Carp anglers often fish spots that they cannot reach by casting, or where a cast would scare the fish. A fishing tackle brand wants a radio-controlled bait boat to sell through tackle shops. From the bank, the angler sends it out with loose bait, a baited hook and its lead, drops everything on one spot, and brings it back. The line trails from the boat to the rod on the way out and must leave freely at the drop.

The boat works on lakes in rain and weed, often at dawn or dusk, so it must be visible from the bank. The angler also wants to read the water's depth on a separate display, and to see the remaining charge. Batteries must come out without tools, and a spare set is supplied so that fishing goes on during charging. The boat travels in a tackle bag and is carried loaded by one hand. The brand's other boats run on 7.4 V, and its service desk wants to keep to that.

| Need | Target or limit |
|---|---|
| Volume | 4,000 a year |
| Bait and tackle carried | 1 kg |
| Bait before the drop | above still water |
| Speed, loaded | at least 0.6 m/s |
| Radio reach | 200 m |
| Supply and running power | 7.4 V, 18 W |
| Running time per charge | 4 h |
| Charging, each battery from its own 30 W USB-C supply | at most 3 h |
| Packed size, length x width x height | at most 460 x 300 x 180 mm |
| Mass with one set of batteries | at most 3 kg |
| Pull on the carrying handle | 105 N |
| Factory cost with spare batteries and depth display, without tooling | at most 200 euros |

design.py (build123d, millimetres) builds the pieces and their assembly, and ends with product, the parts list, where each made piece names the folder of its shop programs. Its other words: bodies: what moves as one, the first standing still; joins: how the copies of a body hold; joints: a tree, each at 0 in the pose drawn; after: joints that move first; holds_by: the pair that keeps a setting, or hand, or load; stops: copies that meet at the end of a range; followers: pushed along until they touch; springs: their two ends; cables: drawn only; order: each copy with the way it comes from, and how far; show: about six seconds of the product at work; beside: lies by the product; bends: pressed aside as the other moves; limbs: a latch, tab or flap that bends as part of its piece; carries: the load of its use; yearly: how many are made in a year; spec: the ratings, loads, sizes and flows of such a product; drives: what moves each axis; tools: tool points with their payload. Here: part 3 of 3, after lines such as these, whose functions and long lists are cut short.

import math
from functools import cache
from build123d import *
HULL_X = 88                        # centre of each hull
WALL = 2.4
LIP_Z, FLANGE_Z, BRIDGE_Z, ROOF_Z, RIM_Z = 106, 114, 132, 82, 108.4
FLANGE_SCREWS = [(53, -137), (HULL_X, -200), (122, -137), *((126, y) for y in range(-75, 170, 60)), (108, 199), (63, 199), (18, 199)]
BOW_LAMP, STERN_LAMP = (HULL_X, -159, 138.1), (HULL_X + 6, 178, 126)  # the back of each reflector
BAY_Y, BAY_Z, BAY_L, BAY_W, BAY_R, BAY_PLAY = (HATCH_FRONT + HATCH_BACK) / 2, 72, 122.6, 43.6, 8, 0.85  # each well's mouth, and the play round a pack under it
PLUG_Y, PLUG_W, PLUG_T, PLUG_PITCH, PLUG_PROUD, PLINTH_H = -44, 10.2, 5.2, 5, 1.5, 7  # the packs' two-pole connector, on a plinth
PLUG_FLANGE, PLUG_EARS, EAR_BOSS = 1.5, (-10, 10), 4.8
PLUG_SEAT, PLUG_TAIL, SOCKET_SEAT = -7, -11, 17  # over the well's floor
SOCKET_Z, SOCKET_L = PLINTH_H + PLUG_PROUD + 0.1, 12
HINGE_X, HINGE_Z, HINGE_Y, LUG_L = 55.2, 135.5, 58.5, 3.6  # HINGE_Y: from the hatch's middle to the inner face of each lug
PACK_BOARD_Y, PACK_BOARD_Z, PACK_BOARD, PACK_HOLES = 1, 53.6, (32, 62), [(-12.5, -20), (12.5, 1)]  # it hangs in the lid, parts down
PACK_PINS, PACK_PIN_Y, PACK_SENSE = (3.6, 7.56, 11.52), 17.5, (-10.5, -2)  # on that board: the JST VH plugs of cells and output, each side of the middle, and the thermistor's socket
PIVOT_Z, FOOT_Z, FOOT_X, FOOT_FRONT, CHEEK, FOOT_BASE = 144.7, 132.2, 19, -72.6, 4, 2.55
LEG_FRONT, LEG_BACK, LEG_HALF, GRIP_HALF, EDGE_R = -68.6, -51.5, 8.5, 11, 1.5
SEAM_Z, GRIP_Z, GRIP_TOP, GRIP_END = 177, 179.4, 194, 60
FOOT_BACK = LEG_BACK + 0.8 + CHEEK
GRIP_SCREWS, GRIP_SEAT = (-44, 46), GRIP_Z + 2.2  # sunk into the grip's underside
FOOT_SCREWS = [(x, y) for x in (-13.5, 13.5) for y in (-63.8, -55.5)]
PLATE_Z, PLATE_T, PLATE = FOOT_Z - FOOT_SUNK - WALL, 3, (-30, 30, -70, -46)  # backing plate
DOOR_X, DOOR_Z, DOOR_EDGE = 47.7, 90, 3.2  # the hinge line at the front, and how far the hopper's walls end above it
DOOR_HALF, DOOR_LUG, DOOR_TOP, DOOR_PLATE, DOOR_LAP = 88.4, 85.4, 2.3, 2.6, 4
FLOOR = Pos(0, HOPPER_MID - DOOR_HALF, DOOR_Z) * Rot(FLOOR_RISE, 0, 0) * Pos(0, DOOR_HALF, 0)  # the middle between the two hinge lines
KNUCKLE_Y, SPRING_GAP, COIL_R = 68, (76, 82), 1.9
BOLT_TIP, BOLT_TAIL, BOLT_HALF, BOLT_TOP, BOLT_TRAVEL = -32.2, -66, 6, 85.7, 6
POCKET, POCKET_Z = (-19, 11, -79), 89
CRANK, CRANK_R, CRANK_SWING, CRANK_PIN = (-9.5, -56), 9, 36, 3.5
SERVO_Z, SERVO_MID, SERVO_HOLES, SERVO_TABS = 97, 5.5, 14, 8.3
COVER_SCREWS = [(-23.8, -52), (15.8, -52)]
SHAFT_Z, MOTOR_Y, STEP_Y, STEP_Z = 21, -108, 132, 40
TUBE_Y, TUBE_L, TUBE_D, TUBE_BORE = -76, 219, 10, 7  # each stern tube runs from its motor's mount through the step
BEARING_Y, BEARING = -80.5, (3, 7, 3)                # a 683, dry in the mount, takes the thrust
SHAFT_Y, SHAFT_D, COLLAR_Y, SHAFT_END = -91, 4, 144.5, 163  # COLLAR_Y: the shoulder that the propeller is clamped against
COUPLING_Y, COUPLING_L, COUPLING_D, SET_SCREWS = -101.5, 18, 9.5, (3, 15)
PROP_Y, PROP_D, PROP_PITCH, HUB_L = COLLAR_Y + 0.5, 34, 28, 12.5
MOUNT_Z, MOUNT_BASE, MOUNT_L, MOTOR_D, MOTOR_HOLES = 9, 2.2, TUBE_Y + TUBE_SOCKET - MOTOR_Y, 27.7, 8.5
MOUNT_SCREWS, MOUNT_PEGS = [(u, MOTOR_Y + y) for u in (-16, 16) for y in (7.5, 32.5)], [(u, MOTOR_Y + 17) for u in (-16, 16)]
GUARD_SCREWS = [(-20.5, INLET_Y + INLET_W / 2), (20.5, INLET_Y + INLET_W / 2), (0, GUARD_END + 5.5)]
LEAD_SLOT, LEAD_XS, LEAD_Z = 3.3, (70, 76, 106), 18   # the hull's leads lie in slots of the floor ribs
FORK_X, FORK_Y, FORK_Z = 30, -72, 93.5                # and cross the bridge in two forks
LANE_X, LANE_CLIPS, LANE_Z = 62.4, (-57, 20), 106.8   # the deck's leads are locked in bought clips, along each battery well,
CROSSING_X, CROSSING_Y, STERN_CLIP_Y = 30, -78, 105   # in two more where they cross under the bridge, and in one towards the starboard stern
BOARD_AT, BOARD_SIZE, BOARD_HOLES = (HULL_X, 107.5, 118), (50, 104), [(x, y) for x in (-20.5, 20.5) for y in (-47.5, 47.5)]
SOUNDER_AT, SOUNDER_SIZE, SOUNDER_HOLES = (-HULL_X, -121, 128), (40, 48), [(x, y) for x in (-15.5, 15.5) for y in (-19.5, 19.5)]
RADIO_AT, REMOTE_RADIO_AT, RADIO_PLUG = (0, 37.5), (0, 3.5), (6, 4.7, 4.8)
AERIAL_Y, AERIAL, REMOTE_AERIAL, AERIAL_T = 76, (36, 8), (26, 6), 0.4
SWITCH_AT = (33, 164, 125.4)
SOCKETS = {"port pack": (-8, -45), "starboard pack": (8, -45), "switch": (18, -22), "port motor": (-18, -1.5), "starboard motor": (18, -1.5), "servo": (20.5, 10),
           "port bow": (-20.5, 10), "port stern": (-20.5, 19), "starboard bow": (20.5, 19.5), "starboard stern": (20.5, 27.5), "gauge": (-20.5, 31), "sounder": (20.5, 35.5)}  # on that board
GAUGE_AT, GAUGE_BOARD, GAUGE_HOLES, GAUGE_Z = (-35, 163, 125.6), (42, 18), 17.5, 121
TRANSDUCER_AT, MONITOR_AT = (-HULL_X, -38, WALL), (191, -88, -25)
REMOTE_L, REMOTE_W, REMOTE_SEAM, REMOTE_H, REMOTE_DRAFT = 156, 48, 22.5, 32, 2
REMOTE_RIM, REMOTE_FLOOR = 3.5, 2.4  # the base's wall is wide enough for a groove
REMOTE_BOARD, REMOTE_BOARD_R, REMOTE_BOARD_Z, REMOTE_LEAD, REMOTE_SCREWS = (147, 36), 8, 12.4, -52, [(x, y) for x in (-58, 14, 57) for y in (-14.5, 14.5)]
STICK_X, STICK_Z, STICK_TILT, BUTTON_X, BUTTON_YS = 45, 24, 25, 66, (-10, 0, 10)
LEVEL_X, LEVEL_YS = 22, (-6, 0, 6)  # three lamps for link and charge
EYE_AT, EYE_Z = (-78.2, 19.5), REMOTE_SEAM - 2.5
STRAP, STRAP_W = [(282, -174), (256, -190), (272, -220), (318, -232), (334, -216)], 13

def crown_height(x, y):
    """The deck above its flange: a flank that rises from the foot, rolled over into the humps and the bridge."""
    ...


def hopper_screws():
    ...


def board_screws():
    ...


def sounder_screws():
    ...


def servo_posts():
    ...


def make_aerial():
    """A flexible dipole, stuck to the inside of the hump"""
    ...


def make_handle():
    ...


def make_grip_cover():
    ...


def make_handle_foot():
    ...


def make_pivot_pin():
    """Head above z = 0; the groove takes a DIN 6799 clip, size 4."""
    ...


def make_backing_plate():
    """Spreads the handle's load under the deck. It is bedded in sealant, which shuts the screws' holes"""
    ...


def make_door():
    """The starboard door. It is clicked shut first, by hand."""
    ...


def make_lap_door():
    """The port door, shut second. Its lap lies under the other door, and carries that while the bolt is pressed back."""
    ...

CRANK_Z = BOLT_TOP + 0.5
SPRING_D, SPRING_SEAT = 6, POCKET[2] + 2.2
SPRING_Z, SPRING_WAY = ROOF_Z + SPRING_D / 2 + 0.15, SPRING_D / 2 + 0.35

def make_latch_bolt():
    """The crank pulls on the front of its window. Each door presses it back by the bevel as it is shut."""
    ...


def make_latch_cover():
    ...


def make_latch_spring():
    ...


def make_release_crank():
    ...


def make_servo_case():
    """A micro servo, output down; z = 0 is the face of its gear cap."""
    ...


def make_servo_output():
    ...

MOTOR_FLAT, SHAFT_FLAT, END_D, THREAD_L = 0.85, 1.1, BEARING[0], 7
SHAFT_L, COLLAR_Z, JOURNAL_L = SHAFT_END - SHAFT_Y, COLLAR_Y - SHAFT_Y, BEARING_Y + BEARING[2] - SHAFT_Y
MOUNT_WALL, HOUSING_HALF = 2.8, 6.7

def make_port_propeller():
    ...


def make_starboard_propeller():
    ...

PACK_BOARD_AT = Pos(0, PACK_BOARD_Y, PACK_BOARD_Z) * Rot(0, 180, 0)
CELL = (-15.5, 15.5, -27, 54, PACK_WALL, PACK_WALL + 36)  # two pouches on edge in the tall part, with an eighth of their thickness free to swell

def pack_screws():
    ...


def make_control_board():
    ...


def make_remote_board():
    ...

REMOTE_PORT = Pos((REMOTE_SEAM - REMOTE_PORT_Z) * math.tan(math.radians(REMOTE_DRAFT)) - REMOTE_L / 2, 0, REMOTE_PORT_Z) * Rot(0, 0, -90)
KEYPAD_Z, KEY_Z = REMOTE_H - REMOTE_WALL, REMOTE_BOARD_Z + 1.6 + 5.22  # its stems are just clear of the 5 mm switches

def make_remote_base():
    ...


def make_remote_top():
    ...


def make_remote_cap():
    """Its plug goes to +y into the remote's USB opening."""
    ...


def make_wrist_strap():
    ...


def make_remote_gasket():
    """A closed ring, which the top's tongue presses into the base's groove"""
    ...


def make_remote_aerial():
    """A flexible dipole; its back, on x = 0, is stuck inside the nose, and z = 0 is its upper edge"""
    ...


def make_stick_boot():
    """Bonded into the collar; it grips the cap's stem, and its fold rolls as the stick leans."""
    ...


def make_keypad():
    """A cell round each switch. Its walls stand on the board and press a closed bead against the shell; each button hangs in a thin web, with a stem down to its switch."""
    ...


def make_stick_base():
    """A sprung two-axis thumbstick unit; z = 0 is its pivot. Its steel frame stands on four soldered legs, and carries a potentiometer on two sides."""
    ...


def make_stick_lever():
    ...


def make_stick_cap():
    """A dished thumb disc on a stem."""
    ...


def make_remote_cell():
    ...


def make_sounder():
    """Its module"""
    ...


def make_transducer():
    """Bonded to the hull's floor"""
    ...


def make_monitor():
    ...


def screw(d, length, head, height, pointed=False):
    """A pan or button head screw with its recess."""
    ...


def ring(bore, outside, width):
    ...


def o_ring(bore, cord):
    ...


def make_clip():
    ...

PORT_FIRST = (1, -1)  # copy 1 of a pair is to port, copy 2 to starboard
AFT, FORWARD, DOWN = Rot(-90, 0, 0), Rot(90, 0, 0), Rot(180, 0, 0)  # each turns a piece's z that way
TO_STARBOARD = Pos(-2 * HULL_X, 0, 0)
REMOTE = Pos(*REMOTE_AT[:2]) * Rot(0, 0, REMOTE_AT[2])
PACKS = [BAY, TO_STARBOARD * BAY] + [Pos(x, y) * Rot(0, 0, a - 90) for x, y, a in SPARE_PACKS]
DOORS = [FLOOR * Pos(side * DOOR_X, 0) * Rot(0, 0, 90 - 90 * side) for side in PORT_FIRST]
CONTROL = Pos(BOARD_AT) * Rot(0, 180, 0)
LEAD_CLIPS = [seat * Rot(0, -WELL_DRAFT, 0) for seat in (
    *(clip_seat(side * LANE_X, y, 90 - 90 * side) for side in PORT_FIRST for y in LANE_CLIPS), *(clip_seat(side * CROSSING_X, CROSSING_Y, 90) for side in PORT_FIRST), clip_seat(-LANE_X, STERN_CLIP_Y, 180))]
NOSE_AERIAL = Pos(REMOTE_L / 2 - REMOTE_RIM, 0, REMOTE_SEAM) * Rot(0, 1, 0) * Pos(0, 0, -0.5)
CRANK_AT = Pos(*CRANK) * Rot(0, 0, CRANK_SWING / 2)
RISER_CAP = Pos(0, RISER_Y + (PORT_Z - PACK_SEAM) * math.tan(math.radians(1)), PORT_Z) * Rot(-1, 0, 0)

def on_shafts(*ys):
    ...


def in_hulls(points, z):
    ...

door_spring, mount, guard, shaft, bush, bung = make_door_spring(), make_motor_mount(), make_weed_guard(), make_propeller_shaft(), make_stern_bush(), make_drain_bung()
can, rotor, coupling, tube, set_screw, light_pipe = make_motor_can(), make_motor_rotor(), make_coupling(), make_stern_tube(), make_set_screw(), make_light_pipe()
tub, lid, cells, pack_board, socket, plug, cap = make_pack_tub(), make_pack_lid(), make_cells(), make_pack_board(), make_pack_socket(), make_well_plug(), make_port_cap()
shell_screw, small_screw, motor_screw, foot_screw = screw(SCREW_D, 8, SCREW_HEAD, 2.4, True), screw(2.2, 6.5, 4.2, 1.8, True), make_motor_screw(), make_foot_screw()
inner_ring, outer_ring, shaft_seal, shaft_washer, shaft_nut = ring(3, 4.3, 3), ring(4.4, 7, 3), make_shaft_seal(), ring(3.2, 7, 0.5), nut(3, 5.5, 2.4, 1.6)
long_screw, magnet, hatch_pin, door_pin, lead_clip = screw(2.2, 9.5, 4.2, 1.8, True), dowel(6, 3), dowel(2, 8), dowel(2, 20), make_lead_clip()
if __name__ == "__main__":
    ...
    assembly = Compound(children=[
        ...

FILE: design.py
        *[Pos(GAUGE_AT[0] + x, GAUGE_AT[1], GAUGE_Z - 1.6) * DOWN * screw(2.2, 6, 4.2, 1.8, True) for x in (-GAUGE_HOLES, GAUGE_HOLES)],  # Gauge screw
        CONTROL * make_control_board(),  # Control board-1
        make_aerial(),  # Aerial-1
        Pos(SOUNDER_AT) * Rot(0, 180, 0) * make_sounder(),  # Sounder-1
        *[Pos(x, y, at[2] - 1.6) * DOWN * shell_screw for at, places in ((BOARD_AT, board_screws()), (SOUNDER_AT, sounder_screws())) for x, y in places],  # Board screw
        *[place * lead_clip for place in LEAD_CLIPS],  # Lead clip
        Pos(TRANSDUCER_AT) * make_transducer(),  # Transducer-1
        Pos(*MONITOR_AT[:2]) * Rot(0, 0, MONITOR_AT[2]) * make_monitor(),  # Monitor-1
        *[place * Pos(0, PLUG_Y) * plug for place in PACKS[:2]],  # Well plug
        *[place * Pos(x, PLUG_Y, PLUG_SEAT - PLUG_FLANGE) * DOWN * small_screw for place in PACKS[:2] for x in PLUG_EARS],  # Plug screw
        make_handle(),  # Handle-1
        make_grip_cover(),  # Grip cover-1
        *[Pos(0, y, GRIP_SEAT) * DOWN * small_screw for y in GRIP_SCREWS],  # Grip screw
        make_handle_foot(),  # Handle foot-1
        Pos(0, FOOT_FRONT + 0.1, PIVOT_Z) * FORWARD * make_pivot_pin(),  # Pivot pin-1
        Pos(0, LEG_BACK + 0.2, PIVOT_Z) * AFT * ring(5.3, 10, 0.5),  # Wave washer-1
        Pos(0, FOOT_BACK + 0.05, PIVOT_Z) * AFT * Rot(0, 0, 90) * make_clip(),  # Pivot clip-1
        Pos(0, 0, PLATE_Z - PLATE_T) * make_backing_plate(),  # Backing plate-1
        *[Pos(x, y, FOOT_Z + FOOT_BASE) * foot_screw for x, y in FOOT_SCREWS],  # Foot screw
        DOORS[0] * make_lap_door(),  # Lap door-1
        DOORS[1] * make_door(),  # Door-1
        *[place * door_spring for place in DOORS],  # Door spring
        *[place * Pos(0, end * (DOOR_LUG + 5), 0) * Rot(90 * end, 0, 0) * door_pin for place in DOORS for end in (-1, 1)],  # Door pin
        make_latch_bolt(),  # Latch bolt-1
        make_latch_cover(),  # Latch cover-1
        Pos(0, SPRING_SEAT, SPRING_Z) * AFT * make_latch_spring(),  # Latch spring-1
        *[Pos(x, y, ROOF_Z - 2) * DOWN * shell_screw for x, y in COVER_SCREWS],  # Cover screw
        CRANK_AT * Pos(0, 0, CRANK_Z) * make_release_crank(),  # Release crank-1
        Pos(*CRANK, POCKET_Z + 1.2) * o_ring(8, 1.5),  # Crank seal-1
        Pos(*CRANK, SERVO_Z) * make_servo_case(),  # Servo case-1
        CRANK_AT * Pos(0, 0, SERVO_Z) * make_servo_output(),  # Servo output-1
        *[Pos(x, y, SERVO_Z + SERVO_TABS + 2.4) * long_screw for x, y in servo_posts()],  # Servo screw
        *[Pos(side * HULL_X, 0) * mount for side in PORT_FIRST],  # Motor mount

        *[place * shell_screw for place in in_hulls(MOUNT_SCREWS, MOUNT_Z + MOUNT_BASE)],  # Mount screw
        *[place * can for place in on_shafts(MOTOR_Y)],  # Motor can
        *[place * rotor for place in on_shafts(MOTOR_Y)],  # Motor rotor
        *[place * Pos(x, 0) * motor_screw for place in on_shafts(MOTOR_Y + MOUNT_WALL) for x in (-MOTOR_HOLES, MOTOR_HOLES)],  # Motor screw
        *[place * coupling for place in on_shafts(COUPLING_Y)],  # Coupling
        *[place * Pos(0, -flat - 3, z) * FORWARD * set_screw for place in on_shafts(COUPLING_Y) for flat, z in zip((MOTOR_FLAT, SHAFT_FLAT), SET_SCREWS)],  # Set screw
        *[place * tube for place in on_shafts(TUBE_Y)],  # Stern tube
        *[place * shaft_seal for place in on_shafts(TUBE_Y)],  # Shaft seal
        *[place * bush for place in on_shafts(TUBE_Y + TUBE_L)],  # Stern bush
        *[place * outer_ring for place in on_shafts(BEARING_Y)],  # Bearing outer
        *[place * inner_ring for place in on_shafts(BEARING_Y)],  # Bearing inner
        *[place * shaft for place in on_shafts(SHAFT_Y)],  # Propeller shaft
        *[place * shaft_washer for place in on_shafts(COLLAR_Y)],  # Propeller washer
        on_shafts(PROP_Y)[0] * make_port_propeller(),  # Port propeller-1
        on_shafts(PROP_Y)[1] * make_starboard_propeller(),  # Starboard propeller-1
        *[place * shaft_nut for place in on_shafts(PROP_Y + HUB_L)],  # Propeller nut
        *[place * guard for place in (Pos(), TO_STARBOARD)],  # Weed guard
        *[place * DOWN * shell_screw for place in in_hulls(GUARD_SCREWS, STEP_Z - 2)],  # Guard screw
        *[place * tub for place in PACKS],  # Pack tub
        *[place * lid for place in PACKS],  # Pack lid
        *[place * cells for place in PACKS],  # Cells
        *[place * PACK_BOARD_AT * pack_board for place in PACKS],  # Pack board
        *[place * Pos(x, y, PACK_BOARD_Z - 1.6) * DOWN * small_screw for place in PACKS for x, y in pack_screws()],  # Pack screw
        *[place * Pos(0, PLUG_Y, SOCKET_Z) * socket for place in PACKS],  # Pack socket
        *[place * Pos(x, PLUG_Y, SOCKET_SEAT + PLUG_FLANGE) * small_screw for place in PACKS for x in PLUG_EARS],  # Socket screw
        *[place * RISER_CAP * cap for place in PACKS],  # Port cap
        REMOTE * REMOTE_PORT * Rot(REMOTE_DRAFT, 0, 0) * make_remote_cap(),  # Remote cap-1
        *[REMOTE * Pos(LEVEL_X, y, REMOTE_H) * light_pipe for y in LEVEL_YS],  # Light pipe
        make_wrist_strap(),  # Wrist strap-1
        REMOTE * make_remote_base(),  # Remote base-1
        REMOTE * make_remote_top(),  # Remote top-1
        REMOTE * Pos(0, 0, REMOTE_BOARD_Z) * make_remote_board(),  # Remote board-1
        REMOTE * Pos(-17, 0, REMOTE_FLOOR) * make_remote_cell(),  # Remote cell-1
        REMOTE * NOSE_AERIAL * make_remote_aerial(),  # Remote aerial-1
        REMOTE * make_remote_gasket(),  # Remote gasket-1
        REMOTE * Pos(STICK_X, 0, STICK_Z) * make_stick_boot(),  # Stick boot-1
        REMOTE * Pos(BUTTON_X, 0, KEYPAD_Z) * make_keypad(),  # Keypad-1
        REMOTE * Pos(STICK_X, 0, STICK_Z) * make_stick_base(),  # Stick base-1
        REMOTE * Pos(STICK_X, 0, STICK_Z) * make_stick_lever(),  # Stick lever-1
        REMOTE * Pos(STICK_X, 0, STICK_Z) * make_stick_cap(),  # Stick cap-1
        *[REMOTE * Pos(x, y, REMOTE_BOARD_Z - 1.8) * DOWN * long_screw for x, y in REMOTE_SCREWS],  # Remote screw
    ])


# ---- Product
YELLOW, BLACK, STEEL = "#dcdc3c plastic", "black plastic", "stainless steel"


def made(material, finish, *names, **more):
    return {n: {"folder": n.lower().replace(" ", "_"), "material": material, "finish": finish, **more} for n in names}


def bought(what, *names, **more):
    return {n: {"bought": what, **more} for n in names}


def thread(male, d, pitch, start, end):
    return {"male": male, "d": d, "pitch": pitch, "from": list(start), "to": list(end)}


def copies(name, *numbers):
    return [f"{name}-{n}" for n in numbers]


def each(name, count, first=1):
    return copies(name, *range(first, first + count))


def pair(name, k):
    """The two copies that belong to side or pack k."""
    return each(name, 2, 2 * k - 1)


def put(names, way=None, travel=30, **more):
    return {"put": [names] if isinstance(names, str) else names, **({"from": list(way), "travel": travel} if way else {}), **more}


def cable(d, colour, *points):
    """A lead through corner points, bent at about three diameters, or tighter where a stretch is short."""
    points, stops = [Vector(p) for p in points], []
    for k, (a, b) in enumerate(zip(points, points[1:])):
        way, bend = (b - a).normalized(), min(3.4 * d, (b - a).length / 2)
        start, end = a + way * bend * (k > 0), b - way * bend * (k < len(points) - 2)
        stops += [(start, way)] + [(end, way)] * ((end - start).length > 1)
    return {"d": d, "finish": f"{colour} plastic", "through": [["boat", [round(v, 1) for v in at], [round(v, 3) for v in way]] for at, way in stops]}


def lead(d, *points, colours=("red", "black")):
    """Cores side by side, which end on the pins of a socket, 2 mm apart."""
    return [cable(d, colour, *(Vector(p) + Vector(1, 1, 1) * (side * 0.37 * d) for p in points[:-2]), *(Vector(p) + (0, side, 0) for p in points[-2:]))
            for side, colour in zip(range(1 - len(colours), len(colours), 2), colours)]


def socket_run(name, z):
    """From level z up into that socket of the control board."""
    x, y, _ = (CONTROL * Pos(SOCKETS[name])).position
    return [(x, y, z), (x, y, BOARD_AT[2] - 2)]


STACK = {"starboard pack": 109.6, "gauge": 112.9, "port bow": 115.6, "starboard bow": 117.2, "starboard stern": 118.8, "sounder": 120.4}  # the deck's leads in their clips


def crossing(name):
    """Forward in the starboard lane, across under the bridge, and into the port lane."""
    return [(x, y, STACK[name]) for x, y in ((-LANE_X, 30), (-LANE_X, CROSSING_Y), (LANE_X, CROSSING_Y))]


def past_board(name):
    """Out of the port lane, away from the gasket, and under the control board to that socket."""
    level = STACK[name] - 19
    return [(LANE_X, 46, STACK[name]), (LANE_X + 10, 51, level), (LANE_X + 10, 70, level), *socket_run(name, level)]


def service_loop(x):
    """Aft through the floor ribs, then folded twice under the board: enough to plug in with the deck held 120 mm up."""
    return [(x, y, LEAD_Z + rise) for y, rise in ((-72, 0), (112, 0), (112, 22), (56, 22), (56, 44))]


def pack_leads(place):
    """Each is long enough to be plugged into the board while the lid lies beside the tub, and is then folded over the cells."""
    def at(*p):
        return tuple((place * Pos(p)).position)

    def folded(colour, x, *start):
        return cable(1.7, colour, *(at(*p) for p in (*start, (x - shift, CELL[3], low), (x, CELL[3], high), (x, PACK_BOARD_Y + PACK_PIN_Y, high))))
    low, high, shift, top, gap = CELL[5] + 0.9, PACK_BOARD_Z - 5.9, 7.7, SOCKET_Z + SOCKET_L, CELL[2] - 2.3
    sense_x, sense_y, _ = (PACK_BOARD_AT * Pos(PACK_SENSE)).position
    cells = [folded(colour, x, (x - shift, CELL[2] + 3, low - 0.1)) for colour, x in zip(("red", "black", "blue"), PACK_PINS)]
    output = [folded(colour, -x, (pole, PLUG_Y, top), (pole, PLUG_Y, top + 6), (pole, gap, top + 6), (pole - 10, gap, low + 2), (-x - shift, 0, low))
              for colour, x, pole in zip(("red", "black"), PACK_PINS, (PLUG_PITCH / 2, -PLUG_PITCH / 2))]
    thermistor = [cable(1, "white", *(at(*p) for p in ((sense_x + 3 + side, CELL[2] + 3, low - 0.5), (sense_x + 4.5, 20, z), (sense_x + 4.5, 44, z), (sense_x - 3.5, 44, z),
                                                       (sense_x + side, sense_y, z), (sense_x + side, sense_y, PACK_BOARD_Z - 1.6)))) for side, z in ((1, low - 0.3), (-1, low + 0.8))]
    return cells + output + thermistor


UP, BELOW, STERN, BOW_WAY = (0, 0, 1), (0, 0, -1), (0, 1, 0), (0, -1, 0)
SIDES = [(1, "port", 1), (2, "starboard", -1)]
HATCH_OPEN = 133.5  # there it leans on the upright handle
DRIVE_SLANT = 20    # at which a motor clears the bow as its drive goes in
PLUG_AT, MOTOR_END, LOOP_TOP = BAY_Y - PLUG_Y, MOTOR_Y - 47.7, service_loop(0)[-1][2]
RADIO_SOCKET, AERIAL_Z = (CONTROL * Pos(RADIO_AT) * Pos(RADIO_PLUG)).position, crown_height(HULL_X, AERIAL_Y) - WALL - AERIAL_T - 0.5
REMOTE_SOCKET, NOSE_FEED = (Pos(*REMOTE_RADIO_AT, REMOTE_BOARD_Z) * Pos(RADIO_PLUG)).position, (NOSE_AERIAL * Pos(-AERIAL_T - 0.5, 0, -REMOTE_AERIAL[1] / 2)).position
DOOR_COPIES = ["Lap door-1", "Door-1"]
REMOTE_X = list(Plane(REMOTE).x_dir)


def pack_steps(k):
    return {"group": f"pack {k}", "steps": [
        put(f"Pack tub-{k}"), put(f"Pack socket-{k}", UP, 30), put(pair("Socket screw", k), UP, 25), put(f"Cells-{k}", UP, 40),
        {"group": f"lid {k}", "steps": [put(f"Pack lid-{k}"), put(f"Pack board-{k}", BELOW), put(pair("Pack screw", k), BELOW)]},
        put(f"@lid {k}", UP, 40), put(f"Port cap-{k}", -Plane(PACKS[k - 1]).y_dir, 6)]}


def drive_steps(k, name, side):
    """The bearing is pressed onto the bare shaft by its inner ring, and into the mount by a sleeve on its outer ring. The whole drive is threaded
    through the step at a slant and swung down onto its pegs. The tube then slides over the shaft, which enters the seal by the lip's own cone."""
    slant = math.radians(DRIVE_SLANT)
    return [
        {"group": f"{name} mount", "steps": [
            put(f"Motor mount-{k}"),
            {"group": f"{name} spindle", "steps": [put(f"Propeller shaft-{k}"), put([f"Bearing outer-{k}", f"Bearing inner-{k}"], BOW_WAY, 20)]}, put(f"@{name} spindle", STERN, 25),
            {"group": f"{name} motor", "steps": [put([f"Motor can-{k}", f"Motor rotor-{k}"]), put(f"Coupling-{k}", STERN, 20), put(pair("Set screw", k)[0], UP, 10)]},
            put(f"@{name} motor", BOW_WAY, 30), put(pair("Motor screw", k), path=[[0, 7, 0], [0, 0, 20]]), put(pair("Set screw", k)[1], UP, 10)]},
        put(f"@{name} mount", turn={"at": [side * HULL_X, STEP_Y - 3, SHAFT_Z], "axis": [-1, 0, 0], "angle": DRIVE_SLANT}, path=[[0, -45 * math.cos(slant), 45 * math.sin(slant)], [0, 0, 100]]),
        put(each("Mount screw", 4, 4 * k - 3), UP, 110),
        {"group": f"{name} tube", "steps": [put(f"Stern tube-{k}"), put(f"Shaft seal-{k}", BOW_WAY, 6), put(f"Stern bush-{k}", STERN, 12)]},
        put(f"@{name} tube", STERN, TUBE_L + 75), put(f"Propeller washer-{k}", STERN, 75),
        put(f"{name.title()} propeller-1", STERN, 75), put(f"Propeller nut-{k}", STERN, 60), put(f"Weed guard-{k}", BELOW, 50), put(each("Guard screw", 3, 3 * k - 2), BELOW, 50)]


def lamp_steps(k, led, way):
    return [{"group": f"lamp {k}", "steps": [put(f"Reflector-{k}"), put(led, way, 12)]}, put(f"@lamp {k}", BELOW, 80), put(f"Reflector screw-{k}", BELOW, 80)]


def door_steps(k):
    ways = [side * Plane(DOORS[k - 1]).y_dir for side in (-1, 1)]
    return [{"group": f"door {k}", "steps": [put(DOOR_COPIES[k - 1]), put(f"Door spring-{k}", UP, 15)]}, put(f"@door {k}", -Plane(FLOOR).z_dir, 40),
            *(put(pin, way, 22) for pin, way in zip(pair("Door pin", k), ways))]


def hatch_steps(k, name):
    return [{"group": f"{name} lid", "steps": [put(f"{name.title()} hatch-1"), put(pair("Hatch magnet", k), BELOW, 8)]}, put(f"@{name} lid", UP, 30),
            *(put(pin, way, 10) for pin, way in zip(pair("Hatch pin", k), (BOW_WAY, STERN)))]


product = {
    "name": "Catamaran bait boat",
    "yearly": 4000,
    "pieces": {
        **made("ABS", YELLOW, "Hull", "Deck", "Port hatch", "Starboard hatch", "Weed guard"),
        **made("ABS", BLACK, "Door", "Lap door", "Latch cover", "Pack tub", "Pack lid", "Remote base", "Remote top"),
        **made("TPE", "black rubber", "Stick cap"),
        **made("ABS", "chrome", "Reflector"),
        **made("PC", "clear", "Bow lens", "Port stern lens", "Starboard stern lens", "Gauge window"),
        **made("PA6-GF30", BLACK, "Handle", "Grip cover", "Handle foot", "Motor mount", "Port propeller", "Starboard propeller"),
        **made("acetal (POM)", "white plastic", "Latch bolt", "Release crank", "Stern bush"),
        **made("silicone", "black rubber", "Gasket", "Drain bung", "Port cap", "Remote cap", "Keypad", "Remote gasket"),
        **made("foam", "black foam", "Hatch seal"),
        **made("rubber EPDM", "black rubber", "Line guide", "Stick boot"),
        **made("stainless steel 303", "blackened steel", "Pivot pin"),
        **made("stainless steel 303", STEEL, "Propeller shaft", threads=[thread(True, 3, 0.5, (0, 0, SHAFT_L), (0, 0, SHAFT_L - THREAD_L))]),
        **made("stainless steel 304", STEEL, "Backing plate", "Latch spring"),
        **made("aluminium 6063-T6", "aluminium", "Stern tube"),
        **made("FR4", "green", "Control board", "Gauge board", "Pack board", "Remote board"),
        **bought("TAPPING 2.9x8", "Flange screw", "Hopper screw", "Board screw", "Cover screw", "Mount screw", "Guard screw", finish=STEEL),
        **bought("TAPPING 2.2x6.5", "Reflector screw", "Pack screw", "Grip screw", "Plug screw", "Socket screw", finish=STEEL),
        **bought("TAPPING 2.2x6", "Gauge screw", finish=STEEL),
        **bought("TAPPING 2.2x9.5", "Remote screw", "Servo screw", finish=STEEL),  # those of the remote have sealant under the head
        # The three kinds of machine screw come with a locking and sealing patch on their threads
        **bought("ISO4762 M2.5x5", "Motor screw", finish=STEEL),
        **bought("ISO10642 M3x10", "Foot screw", finish=STEEL),
        **bought("ISO4026 M3x3", "Set screw", finish=STEEL),
        **bought("ISO10511 M3", "Propeller nut", finish=STEEL),
        **bought("ISO7089 M3", "Propeller washer", finish=STEEL),
        **bought("beam coupling 2.3 to 3 mm, 9.5 x 18", "Coupling", material="aluminium 7075-T6", finish="aluminium",
                 threads=[thread(False, 3, 0.5, (0, -COUPLING_D / 2, z), (0, -0.8, z)) for z in SET_SCREWS]),
        **bought("knurled hinge pin 2 x 8", "Hatch pin", material="stainless steel 304", finish=STEEL),
        **bought("knurled hinge pin 2 x 20", "Door pin", material="stainless steel 304", finish=STEEL),
        **bought("wave spring 5.3 x 10 x 0.25, free height 1.6, 40 N/mm", "Wave washer", material="stainless spring steel 301", finish=STEEL, flexible=True),
        **bought("DIN6799 4", "Pivot clip", finish=STEEL),
        **bought("BEARING 683", "Bearing outer", "Bearing inner", finish=STEEL),
        **bought("rotary lip seal 4 x 8 x 2, NBR", "Shaft seal", material="rubber NBR", finish="black rubber"),
        **bought("ORING 8x1.5", "Crank seal"),
        **bought("MAGNET 6x3", "Hatch magnet", "Deck magnet"),
        **bought("LED 5", "Bow LED", finish="clear"),
        **bought("LED 5", "Stern LED", finish="red plastic"),
        **bought("light pipe 3 x 16, with head", "Light pipe", material="PC", finish="clear"),
        **bought("wrist strap with cord loop", "Wrist strap", material="fabric", finish="black fabric", grams=4),
        **bought("torsion spring 0.5 x 4.3, 7 coils, 180 degrees free", "Door spring", material="stainless spring steel 301", finish=STEEL, flexible=True),
        **bought("390 brushed motor 7.4 V 9 W, 6000 rpm, with suppression capacitors", "Motor can", finish="zinc steel", grams=62,
                 threads=[thread(False, 2.5, 0.45, (x, 0, 0), (x, 0, -2.2)) for x in (-MOTOR_HOLES, MOTOR_HOLES)]),
        **bought("390 brushed motor 7.4 V 9 W, 6000 rpm, with suppression capacitors", "Motor rotor", finish="copper", grams=38),
        **bought("micro servo 5 V 0.2 N m, metal gears", "Servo case", finish="blue plastic", grams=12),
        **bought("micro servo 5 V 0.2 N m, metal gears", "Servo output", finish="brass", grams=1),
        **bought("sealed latching push switch M16, 24 V 10 A", "Main switch", finish="black rubber", grams=14, threads=[thread(True, 16, 1, (0, 0, 0), (0, 0, -14))]),
        **bought("panel nut M16x1", "Switch nut", finish="nickel", grams=3, threads=[thread(False, 16, 1, (0, 0, 0), (0, 0, 3))]),
        **bought("lithium-polymer battery 2S 7.4 V 5000 mAh with balance tap and thermistor", "Cells", finish="aluminium", grams=255),
        **bought("lithium-polymer cell 3.7 V 1000 mAh with protection and thermistor", "Remote cell", finish="aluminium", grams=20),
        **bought("echo sounder module 7.4 V 0.5 W with 2.4 GHz link", "Sounder", finish="green", grams=38),
        **bought("2.4 GHz flexible dipole aerial 36 x 8, self-adhesive, with U.FL lead", "Aerial", finish=BLACK, grams=0.5),
        **bought("2.4 GHz flexible dipole aerial 26 x 6, self-adhesive, with U.FL lead", "Remote aerial", finish=BLACK, grams=0.3),
        **bought("self-adhesive locking cable clip, for 3.5 x 14 mm", "Lead clip", material="PA6", finish="white plastic"),
        **bought("in-hull transducer 125 kHz", "Transducer", finish=BLACK, grams=55),
        **bought("echo sounder monitor with its own cell", "Monitor", finish=BLACK, grams=190),
        **bought("two-pole panel socket with screw flange, 15 A", "Pack socket", finish="orange plastic", grams=2),
        **bought("two-pole panel plug with screw flange, 15 A", "Well plug", finish="orange plastic", grams=2.5),
        **bought("two-axis thumbstick, spring centred, 10 kOhm", "Stick base", finish="zinc steel", grams=5),
        **bought("two-axis thumbstick, spring centred, 10 kOhm", "Stick lever", finish=BLACK, grams=1),
    },
    "bodies": {
        "boat": ["Hull-1"],
        **{f"{name} shaft": [f"Motor rotor-{k}", f"Coupling-{k}", f"Propeller shaft-{k}", f"{name.title()} propeller-1", f"Propeller washer-{k}", f"Propeller nut-{k}", *pair("Set screw", k), f"Bearing inner-{k}"] for k, name, _ in SIDES},
        **{f"{name} door": [DOOR_COPIES[k - 1]] for k, name, _ in SIDES},
        **{f"{name} hatch": [f"{name.title()} hatch-1", *pair("Hatch magnet", k)] for k, name, _ in SIDES},
        "crank": ["Release crank-1", "Servo output-1"],
        "bolt": ["Latch bolt-1"],
        "handle": ["Handle-1", "Grip cover-1", *each("Grip screw", 2)],
        "stick": ["Stick lever-1", "Stick cap-1"],
    },
    "joins": [
        ["Transducer-1", "Hull-1", "glue"], ["Backing plate-1", "Deck-1", "glue"], ["Gauge window-1", "Deck-1", "glue"], ["Port stern lens-1", "Deck-1", "glue"], ["Starboard stern lens-1", "Deck-1", "glue"],
        *([n, "Deck-1", "glue"] for name in ("Bow lens", "Hatch seal", "Line guide", "Well plug") for n in each(name, 2)),
        *([n, "Deck-1", "glue"] for n in ["Aerial-1", *each("Deck magnet", 4), *each("Lead clip", len(LEAD_CLIPS))]),
        *([n, "Deck-1", "press"] for n in each("Hatch pin", 4) + each("Door pin", 4)),
        *([led, reflector, "glue"] for led, reflector in zip(each("Bow LED", 2) + each("Stern LED", 2), each("Reflector", 4))),
        *(join for k, name, _ in SIDES for join in (
            [f"Stern tube-{k}", "Hull-1", "glue"], [f"Pack tub-{k}", "Deck-1", "rests"], *([n, f"{name.title()} hatch-1", "glue"] for n in pair("Hatch magnet", k)),
            [f"Shaft seal-{k}", f"Stern tube-{k}", "press"], [f"Stern bush-{k}", f"Stern tube-{k}", "press"], [f"Drain bung-{k}", "Deck-1", "press"], [f"Bearing outer-{k}", f"Motor mount-{k}", "press"],
            [f"Bearing inner-{k}", f"Propeller shaft-{k}", "press"])),  # a light press against a shoulder; for service the shaft is drawn out of it astern
        # The caps are rubber plugs that a fingernail pulls out
        # The packs are welded ultrasonically
        *(join for k in range(1, 5) for join in (
            [f"Pack lid-{k}", f"Pack tub-{k}", "weld"], [f"Cells-{k}", f"Pack tub-{k}", "glue"], [f"Pack socket-{k}", f"Pack tub-{k}", "glue"], [f"Port cap-{k}", f"Pack lid-{k}", "press"])),
        ["Remote cell-1", "Remote base-1", "glue"], ["Remote aerial-1", "Remote base-1", "glue"],
        ["Stick boot-1", "Remote top-1", "glue"], ["Stick base-1", "Remote board-1", "solder"], ["Stick cap-1", "Stick lever-1", "press"], ["Remote cap-1", "Remote base-1", "press"],
        *([n, "Remote top-1", "glue"] for n in each("Light pipe", len(LEVEL_YS))),
    ],
    "joints": [
        *({"name": f"{name} propeller", "type": "hinge", "on": "boat", "moves": f"{name} shaft", "at": [side * HULL_X, TUBE_Y, SHAFT_Z], "axis": [0, -side, 0]} for k, name, side in SIDES),
        {"name": "release", "type": "hinge", "on": "boat", "moves": "crank", "at": [*CRANK, CRANK_Z], "axis": [0, 0, -1], "range": [0, CRANK_SWING]},
        {"name": "latch", "type": "slide", "on": "boat", "moves": "bolt", "at": [0, BOLT_TAIL, SPRING_Z], "axis": [0, -1, 0], "range": [0, BOLT_TRAVEL]},
        *({"name": f"{name} door", "type": "hinge", "on": "boat", "moves": f"{name} door", "at": list(DOORS[k - 1].position), "axis": list(-side * Plane(FLOOR).y_dir), "range": [0, 90],
           "after": {"release": CRANK_SWING, **({"port door": 90} if side < 0 else {})}, "holds_by": ["Latch bolt-1", DOOR_COPIES[k - 1]]} for k, name, side in SIDES),
        # A hatch is held shut by its magnets, and open by its weight
        *({"name": f"{name} hatch", "type": "hinge", "on": "boat", "moves": f"{name} hatch", "at": [side * HINGE_X, BAY_Y, HINGE_Z], "axis": [0, -side, 0], "range": [0, HATCH_OPEN],
           "holds_by": "hand"} for k, name, side in SIDES),
        {"name": "handle", "type": "hinge", "on": "boat", "moves": "handle", "at": [0, LEG_FRONT, PIVOT_Z], "axis": [0, 1, 0], "range": [-90, 90], "holds_by": ["Wave washer-1", "Handle-1"]},
        {"name": "stick", "type": "ball", "on": "boat", "moves": "stick", "at": list((REMOTE * Pos(STICK_X, 0, STICK_Z)).position), "axis": [0, 0, 1],
         "range": [-STICK_TILT, STICK_TILT], "holds_by": ["Stick base-1", "Stick lever-1"]},
    ],
    "stops": [
        *({"joint": "latch", "at": at, "between": ["Latch bolt-1", "Latch cover-1"]} for at in (0, BOLT_TRAVEL)),
        *({"joint": "handle", "at": at, "between": ["Handle-1", "Handle foot-1"]} for at in (-90, 90)),
        *({"joint": f"{name} door", "at": 90, "between": [DOOR_COPIES[k - 1], "Deck-1"]} for k, name, _ in SIDES),
        *({"joint": f"{name} hatch", "at": 0, "between": [pair("Hatch magnet", k)[0], pair("Deck magnet", k)[0]]} for k, name, _ in SIDES),
        *({"joint": f"{name} hatch", "at": HATCH_OPEN, "between": [f"{name.title()} hatch-1", "Handle-1"]} for k, name, _ in SIDES),
    ],
    "limbs": [{"name": f"key {k}", "of": "Keypad-1", "box": [[-3.2, y - 3.2, KEY_Z - KEYPAD_Z - 0.1], [3.2, y + 3.2, 4]],
               "at": list((REMOTE * Pos(BUTTON_X - 4.5, y, KEYPAD_Z - 0.5)).position), "axis": list(Plane(REMOTE).y_dir), "range": [0, 6]} for k, y in enumerate(BUTTON_YS, 1)],
    "bends": [["Stick boot-1", "Stick cap-1"], ["Stick boot-1", "Stick lever-1"]],
    "followers": [{"joint": "latch", "between": ["Latch bolt-1", "Release crank-1"], "toward": -1}],
    "springs": [
        {"copy": "Latch spring-1", "from": ["boat", [0, SPRING_SEAT, SPRING_Z]], "to": ["bolt", [0, BOLT_TAIL, SPRING_Z]]},
        *({"copy": f"Door spring-{k}", "from": ["boat", list((DOORS[k - 1] * Pos(COIL_R + 0.35, 1 - SPRING_GAP[1], 11)).position)],
           "to": [f"{name} door", list((DOORS[k - 1] * Pos(-11, -1 - SPRING_GAP[0], -COIL_R - 0.15)).position)]} for k, name, _ in SIDES),
    ],
    # The motors give 14 mN m at 1.5 A, and 33 stalled, at 3.4 A. They run free at 6,000 rpm, and at 4,300 in the water.
    "drives": [
        *({"joint": f"{name} propeller", "by": [f"Motor can-{k}", f"Motor rotor-{k}"], "rated": 0.014, "peak": 0.033, "speed": 36000} for k, name, _ in SIDES),
        {"joint": "release", "by": ["Servo case-1", "Servo output-1"], "rated": 0.1, "peak": 0.2, "speed": 500},
    ],
    "tools": [{"on": name, "at": list((place * Pos(-DOOR_X / 2, 0, DOOR_TOP)).position), "payload_kg": 0.5} for name, place in zip(DOOR_COPIES, DOORS)],
    # Rails   7.4 V, 7.5 A peak: both packs, each with its own protection and 10 A fuse and through its own ideal diode, then fuse F1 (8 A, self-resetting) and the main switch, which cuts everything.
    #         5 V, 0.8 A: from U2, for servo and lamps.   3.3 V, 0.4 A: from U3, for the controller and radio U1 and the gauge.
    #         Each pack asks its 30 W USB-C supply for 15 V, and charges through its own step-down charger, to 8.4 V at 2.25 A; a bleeder on each cell balances the two.
    # Loads   port motor: H-bridge Q2, Q3, Q6, Q7 (6 A), 2 x 0.75 mm2.   starboard motor: H-bridge Q4, Q5, Q8, Q9, 2 x 0.75 mm2, across the bridge.
    #         Gates U6 keep each bridge from shorting the packs, and hold it off until U1 asks.
    #         servo: 5 V and a pulse from U1, 3 x 0.14 mm2.   four lamps: transistor Q1, 2 x 0.14 mm2 each.   gauge: four outputs of U1, 5 x 0.14 mm2.
    #         echo sounder: 7.4 V, 2 x 0.14 mm2, across the bridge; its transducer on a screened lead of its own.
    # Sensing the supply through a divider, and each motor's current across its shunt (R19, R21), into U1. It stops a motor that has drawn over 1.8 A for a second
    #         (a fouled propeller), and both a second after the link is lost. No brakes, no encoders.
    # Aerials each radio's U.FL socket feeds its dipole through a 1.13 mm coaxial lead.   The remote's cell has a third core, from its thermistor to the charger.
    "cables": [
        # from the hull
        cable(3.2, "black", (HULL_X, MOTOR_END, SHAFT_Z + 4), (HULL_X, MOTOR_END, 50), (LEAD_XS[2], -96, 50), *service_loop(LEAD_XS[2]), *socket_run("port motor", LOOP_TOP)),
        cable(3.2, "black", (-HULL_X, MOTOR_END, SHAFT_Z + 4), (-HULL_X, MOTOR_END, FORK_Z), (-64, -96, FORK_Z), (-44, FORK_Y, FORK_Z), (44, FORK_Y, FORK_Z), (LEAD_XS[0], -100, FORK_Z),
              (LEAD_XS[0], -100, 50), *service_loop(LEAD_XS[0]), *socket_run("starboard motor", LOOP_TOP)),
        *lead(1.1, (CRANK[0] + SERVO_MID + 11.3, CRANK[1], 119), (16, CRANK[1], 119), (16, FORK_Y, FORK_Z + 3.4), (46, FORK_Y, FORK_Z + 3.4), (66, -92, FORK_Z + 3.4), (LEAD_XS[1], -92, 80),
              (LEAD_XS[1], -92, 44), *service_loop(LEAD_XS[1]), (LEAD_XS[1], 117.5, LOOP_TOP), *socket_run("servo", LOOP_TOP), colours=("black", "red", "orange")),
        cable(3, "black", *((-LEAD_XS[1], TRANSDUCER_AT[1], z) for z in (21, 34)), (-LEAD_XS[1], -22, 34), (-LEAD_XS[1], -12, LEAD_Z), (-LEAD_XS[1], 92, LEAD_Z), (-LEAD_XS[1], 92, 40), (-102, 66, 40),
              (-102, SOUNDER_AT[1], 44), (-102, SOUNDER_AT[1], SOUNDER_AT[2] - 12)),
        # on the deck
        cable(3.2, "red", (HULL_X, PLUG_AT, BAY_Z + PLUG_TAIL), (HULL_X, PLUG_AT, 49), *socket_run("port pack", 49)),
        cable(3.2, "red", (-HULL_X, PLUG_AT, BAY_Z + PLUG_TAIL), (-HULL_X, PLUG_AT, 49), (-LANE_X - 4, 48, 49), (-LANE_X, 48, STACK["starboard pack"]), *crossing("starboard pack")[1:],
              (LANE_X, 46, STACK["starboard pack"]), (LANE_X, 46, 80), *socket_run("starboard pack", 80)),
        cable(3.2, "red", (*SWITCH_AT[:2], SWITCH_AT[2] - 24), (SWITCH_AT[0], 178, 96), (80, 178, 96), (78, 120, 84), *socket_run("switch", 84)),
        cable(3.2, "grey", (GAUGE_AT[0], GAUGE_AT[1] + 5, GAUGE_Z - 1.6), (GAUGE_AT[0], GAUGE_AT[1] + 5, 103), (-72, GAUGE_AT[1] + 5, 103), (-LANE_X, 135, STACK["gauge"]), *crossing("gauge")[1:],
              (LANE_X, 44, STACK["gauge"]), (LANE_X + 6, 58, 92), (LANE_X + 6, 76, 92), (86, 76, 92), (86, 138.5, 92), *socket_run("gauge", 92)),
        *lead(1.1, (HULL_X, BOW_LAMP[1] + 5, BOW_LAMP[2]), (HULL_X - 9, BOW_LAMP[1] + 11, 134), (74, -120, 118), (LANE_X, -96, STACK["port bow"]), *past_board("port bow")),
        *lead(1.1, (-HULL_X, BOW_LAMP[1] + 5, BOW_LAMP[2]), (9 - HULL_X, BOW_LAMP[1] + 11, 134), (-79, -130, 131), (-66, -118, 130), (-LANE_X, -104, STACK["starboard bow"] + 2), (-LANE_X, -92, STACK["starboard bow"]),
              (-44, CROSSING_Y, STACK["starboard bow"]), crossing("starboard bow")[-1], *past_board("starboard bow")),
        *lead(1.1, (STERN_LAMP[0], STERN_LAMP[1] - 5, STERN_LAMP[2]), (STERN_LAMP[0] + 8, STERN_LAMP[1] - 10, 124), (STERN_LAMP[0] + 8, STERN_LAMP[1] - 12, 102), *socket_run("port stern", 102)),
        *lead(1.1, (-STERN_LAMP[0], STERN_LAMP[1] - 5, STERN_LAMP[2]), (8 - STERN_LAMP[0], STERN_LAMP[1] - 10, 124), (-LANE_X, 150, STACK["starboard stern"]),
              *crossing("starboard stern"), *past_board("starboard stern")),
        *lead(1.1, (-82, -102, SOUNDER_AT[2] - 1.6), (-82, -102, STACK["sounder"]), (-78, -92, STACK["sounder"]), (-LANE_X, -88, STACK["sounder"]), (-44, CROSSING_Y, STACK["sounder"]), crossing("sounder")[-1], *past_board("sounder")),
        cable(1.13, "grey", RADIO_SOCKET, RADIO_SOCKET - (0, 0, 5), RADIO_SOCKET + (0, 15, -5), RADIO_SOCKET + (0, 15, 20), (HULL_X, AERIAL_Y + 16, AERIAL_Z - 3), (HULL_X, AERIAL_Y, AERIAL_Z)),
        # in the packs and the remote; the cord of the wrist strap
        cable(1.2, "black", *(tuple((REMOTE * Pos(p)).position) for p in ((*EYE_AT, EYE_Z + 1), (*EYE_AT, 29), (-90, 24, 29), (-90, 22, 0.6), (-84, -21, 0.6), (6, -21, 0.6))), (*STRAP[0], 0.8)),
        *(core for place in PACKS for core in pack_leads(place)),
        *(cable(1.2, colour, *(tuple((REMOTE * Pos(x, y, z)).position) for x, z in ((-42, 5), (REMOTE_LEAD, 5), (REMOTE_LEAD, REMOTE_BOARD_Z)))) for colour, y in (("red", -3.6), ("black", 0), ("white", 3.6))),
        cable(1.13, "grey", *(tuple((REMOTE * Pos(p)).position) for p in (REMOTE_SOCKET, REMOTE_SOCKET + (0, 0, 5), (REMOTE_SOCKET.X, 18.8, 21), (68, 18.8, 21), (72.8, 13.5, NOSE_FEED.Z), NOSE_FEED))),
    ],
    "order": [
        put("Hull-1"), put("Transducer-1", UP, 120),
        *(step for k, name, side in SIDES for step in drive_steps(k, name, side)),
        put("Crank seal-1", BELOW, 95), put("Release crank-1", BELOW, 100), put(["Servo case-1", "Servo output-1"], UP, 25), put(each("Servo screw", 2), UP, 25),
        {"group": "latch", "steps": [put("Latch cover-1"), put("Latch bolt-1", UP, 10), put("Latch spring-1", UP, 10)]},
        put("@latch", BELOW, 95), put(each("Cover screw", 2), BELOW, 95), put("Gasket-1", UP, 25),
        {"group": "deck", "steps": [
            put("Deck-1"), put(each("Deck magnet", 4), UP, 25), put(each("Hatch seal", 2), UP, 25), put(each("Line guide", 2), UP, 30), put(each("Drain bung", 2), STERN, 25),
            put(each("Well plug", 2), BELOW, 30), put(each("Plug screw", 4), BELOW, 20), put("Aerial-1", BELOW, 85),
            *(put(name, path=[list(-Plane(place).x_dir * 0.5), [0, 0, -65]]) for name, place in zip(each("Lead clip", len(LEAD_CLIPS)), LEAD_CLIPS)),
            *(step for k in (1, 2) for step in lamp_steps(k, f"Bow LED-{k}", STERN) + lamp_steps(k + 2, f"Stern LED-{k}", BOW_WAY)),
            put(each("Bow lens", 2), BOW_WAY, 60), put(["Port stern lens-1", "Starboard stern lens-1"], STERN, 50),
            put("Gauge window-1", UP, 10), put("Gauge board-1", BELOW, 60), put(each("Gauge screw", 2), BELOW, 60), put("Main switch-1", UP, 35), put("Switch nut-1", BELOW, 60),
            put(["Control board-1", "Sounder-1"], BELOW, 60), put(each("Board screw", 8), BELOW, 60),
            put("Backing plate-1", BELOW, 65), put("Handle foot-1", UP, 20), put(each("Foot screw", 4), UP, 30),
            {"group": "grip", "steps": [put("Handle-1"), put("Grip cover-1", UP, 20), put(each("Grip screw", 2), BELOW, 15)]},
            put("@grip", UP, 30), put("Wave washer-1", (1, 0, 0), 25), put("Pivot pin-1", BOW_WAY, 32), put("Pivot clip-1", UP, 15),
            *(step for k in (2, 1) for step in door_steps(k))]},

        put("@deck", UP, 70), put(each("Flange screw", 2 * len(FLANGE_SCREWS) + 1), BELOW, 115), put(each("Hopper screw", len(hopper_screws())), BELOW, 115),
        *(step for k in range(1, 5) for step in (pack_steps(k), put(f"@pack {k}", UP, 85))),
        *(step for k, name, _ in SIDES for step in hatch_steps(k, name)),
        {"group": "remote", "steps": [
            put("Remote base-1"), put("Remote cell-1", UP, 25), put("Remote aerial-1", UP, 15),
            {"group": "remote circuit", "steps": [put("Remote board-1"), put(["Stick base-1", "Stick lever-1"], UP, 20)]}, put("@remote circuit", UP, 25), put("Keypad-1", UP, 20),
            put("Remote gasket-1", UP, 20), {"group": "remote lid", "steps": [put("Remote top-1"), put("Stick boot-1", BELOW, 25), put(each("Light pipe", len(LEVEL_YS)), UP, 20)]},
            put("@remote lid", UP, 30), put(each("Remote screw", len(REMOTE_SCREWS)), BELOW, 25), put("Stick cap-1", UP, 10), put("Remote cap-1", [-v for v in REMOTE_X], 6)]},
        put("@remote", UP, 50), put("Wrist strap-1", BOW_WAY, 40), put("Monitor-1", UP, 80),
    ],
    "show": [
        {"move": {"stick.tilt": 20, "port propeller": 1080, "starboard propeller": 1080}, "seconds": 1.5, "steady": True},
        {"light": True, "seconds": 0.3},
        {"move": {"stick.tilt": 0, "stick.lean": 20, "port propeller": 1800, "starboard propeller": 360}, "seconds": 1, "steady": True},
        {"move": {"stick.lean": 0, "release": CRANK_SWING}, "seconds": 0.4},
        {"move": {"port door": 90, "starboard door": 90}, "seconds": 0.7},
        {"move": {"port propeller": 2520, "starboard propeller": 1080}, "seconds": 0.8, "steady": True},
        {"move": {"starboard door": 0, "port hatch": 100, "starboard hatch": 100}, "seconds": 0.7},
        {"move": {"port door": 0}, "seconds": 0.4},
        {"move": {"release": 0, "port hatch": 0, "starboard hatch": 0}, "seconds": 0.7},
        {"move": {"handle": 90}, "seconds": 0.7},
    ],
    "carries": [{"on": DOOR_COPIES, "newtons": 10}],
    "beside": ["Monitor-1", "Wrist strap-1", "Remote base-1", "Remote top-1", "Remote cell-1", *(n for name in ("Pack tub", "Pack lid", "Cells") for n in copies(name, 3, 4))],
    "spec": {"grams": 2500, "volts": 7.4, "watts": 18, "run_hours": 4,
             "loads": [{"on": "Handle-1", "newtons": 105, "way": [0, 0, 1], "at": [0, 5, GRIP_Z]}]},
}
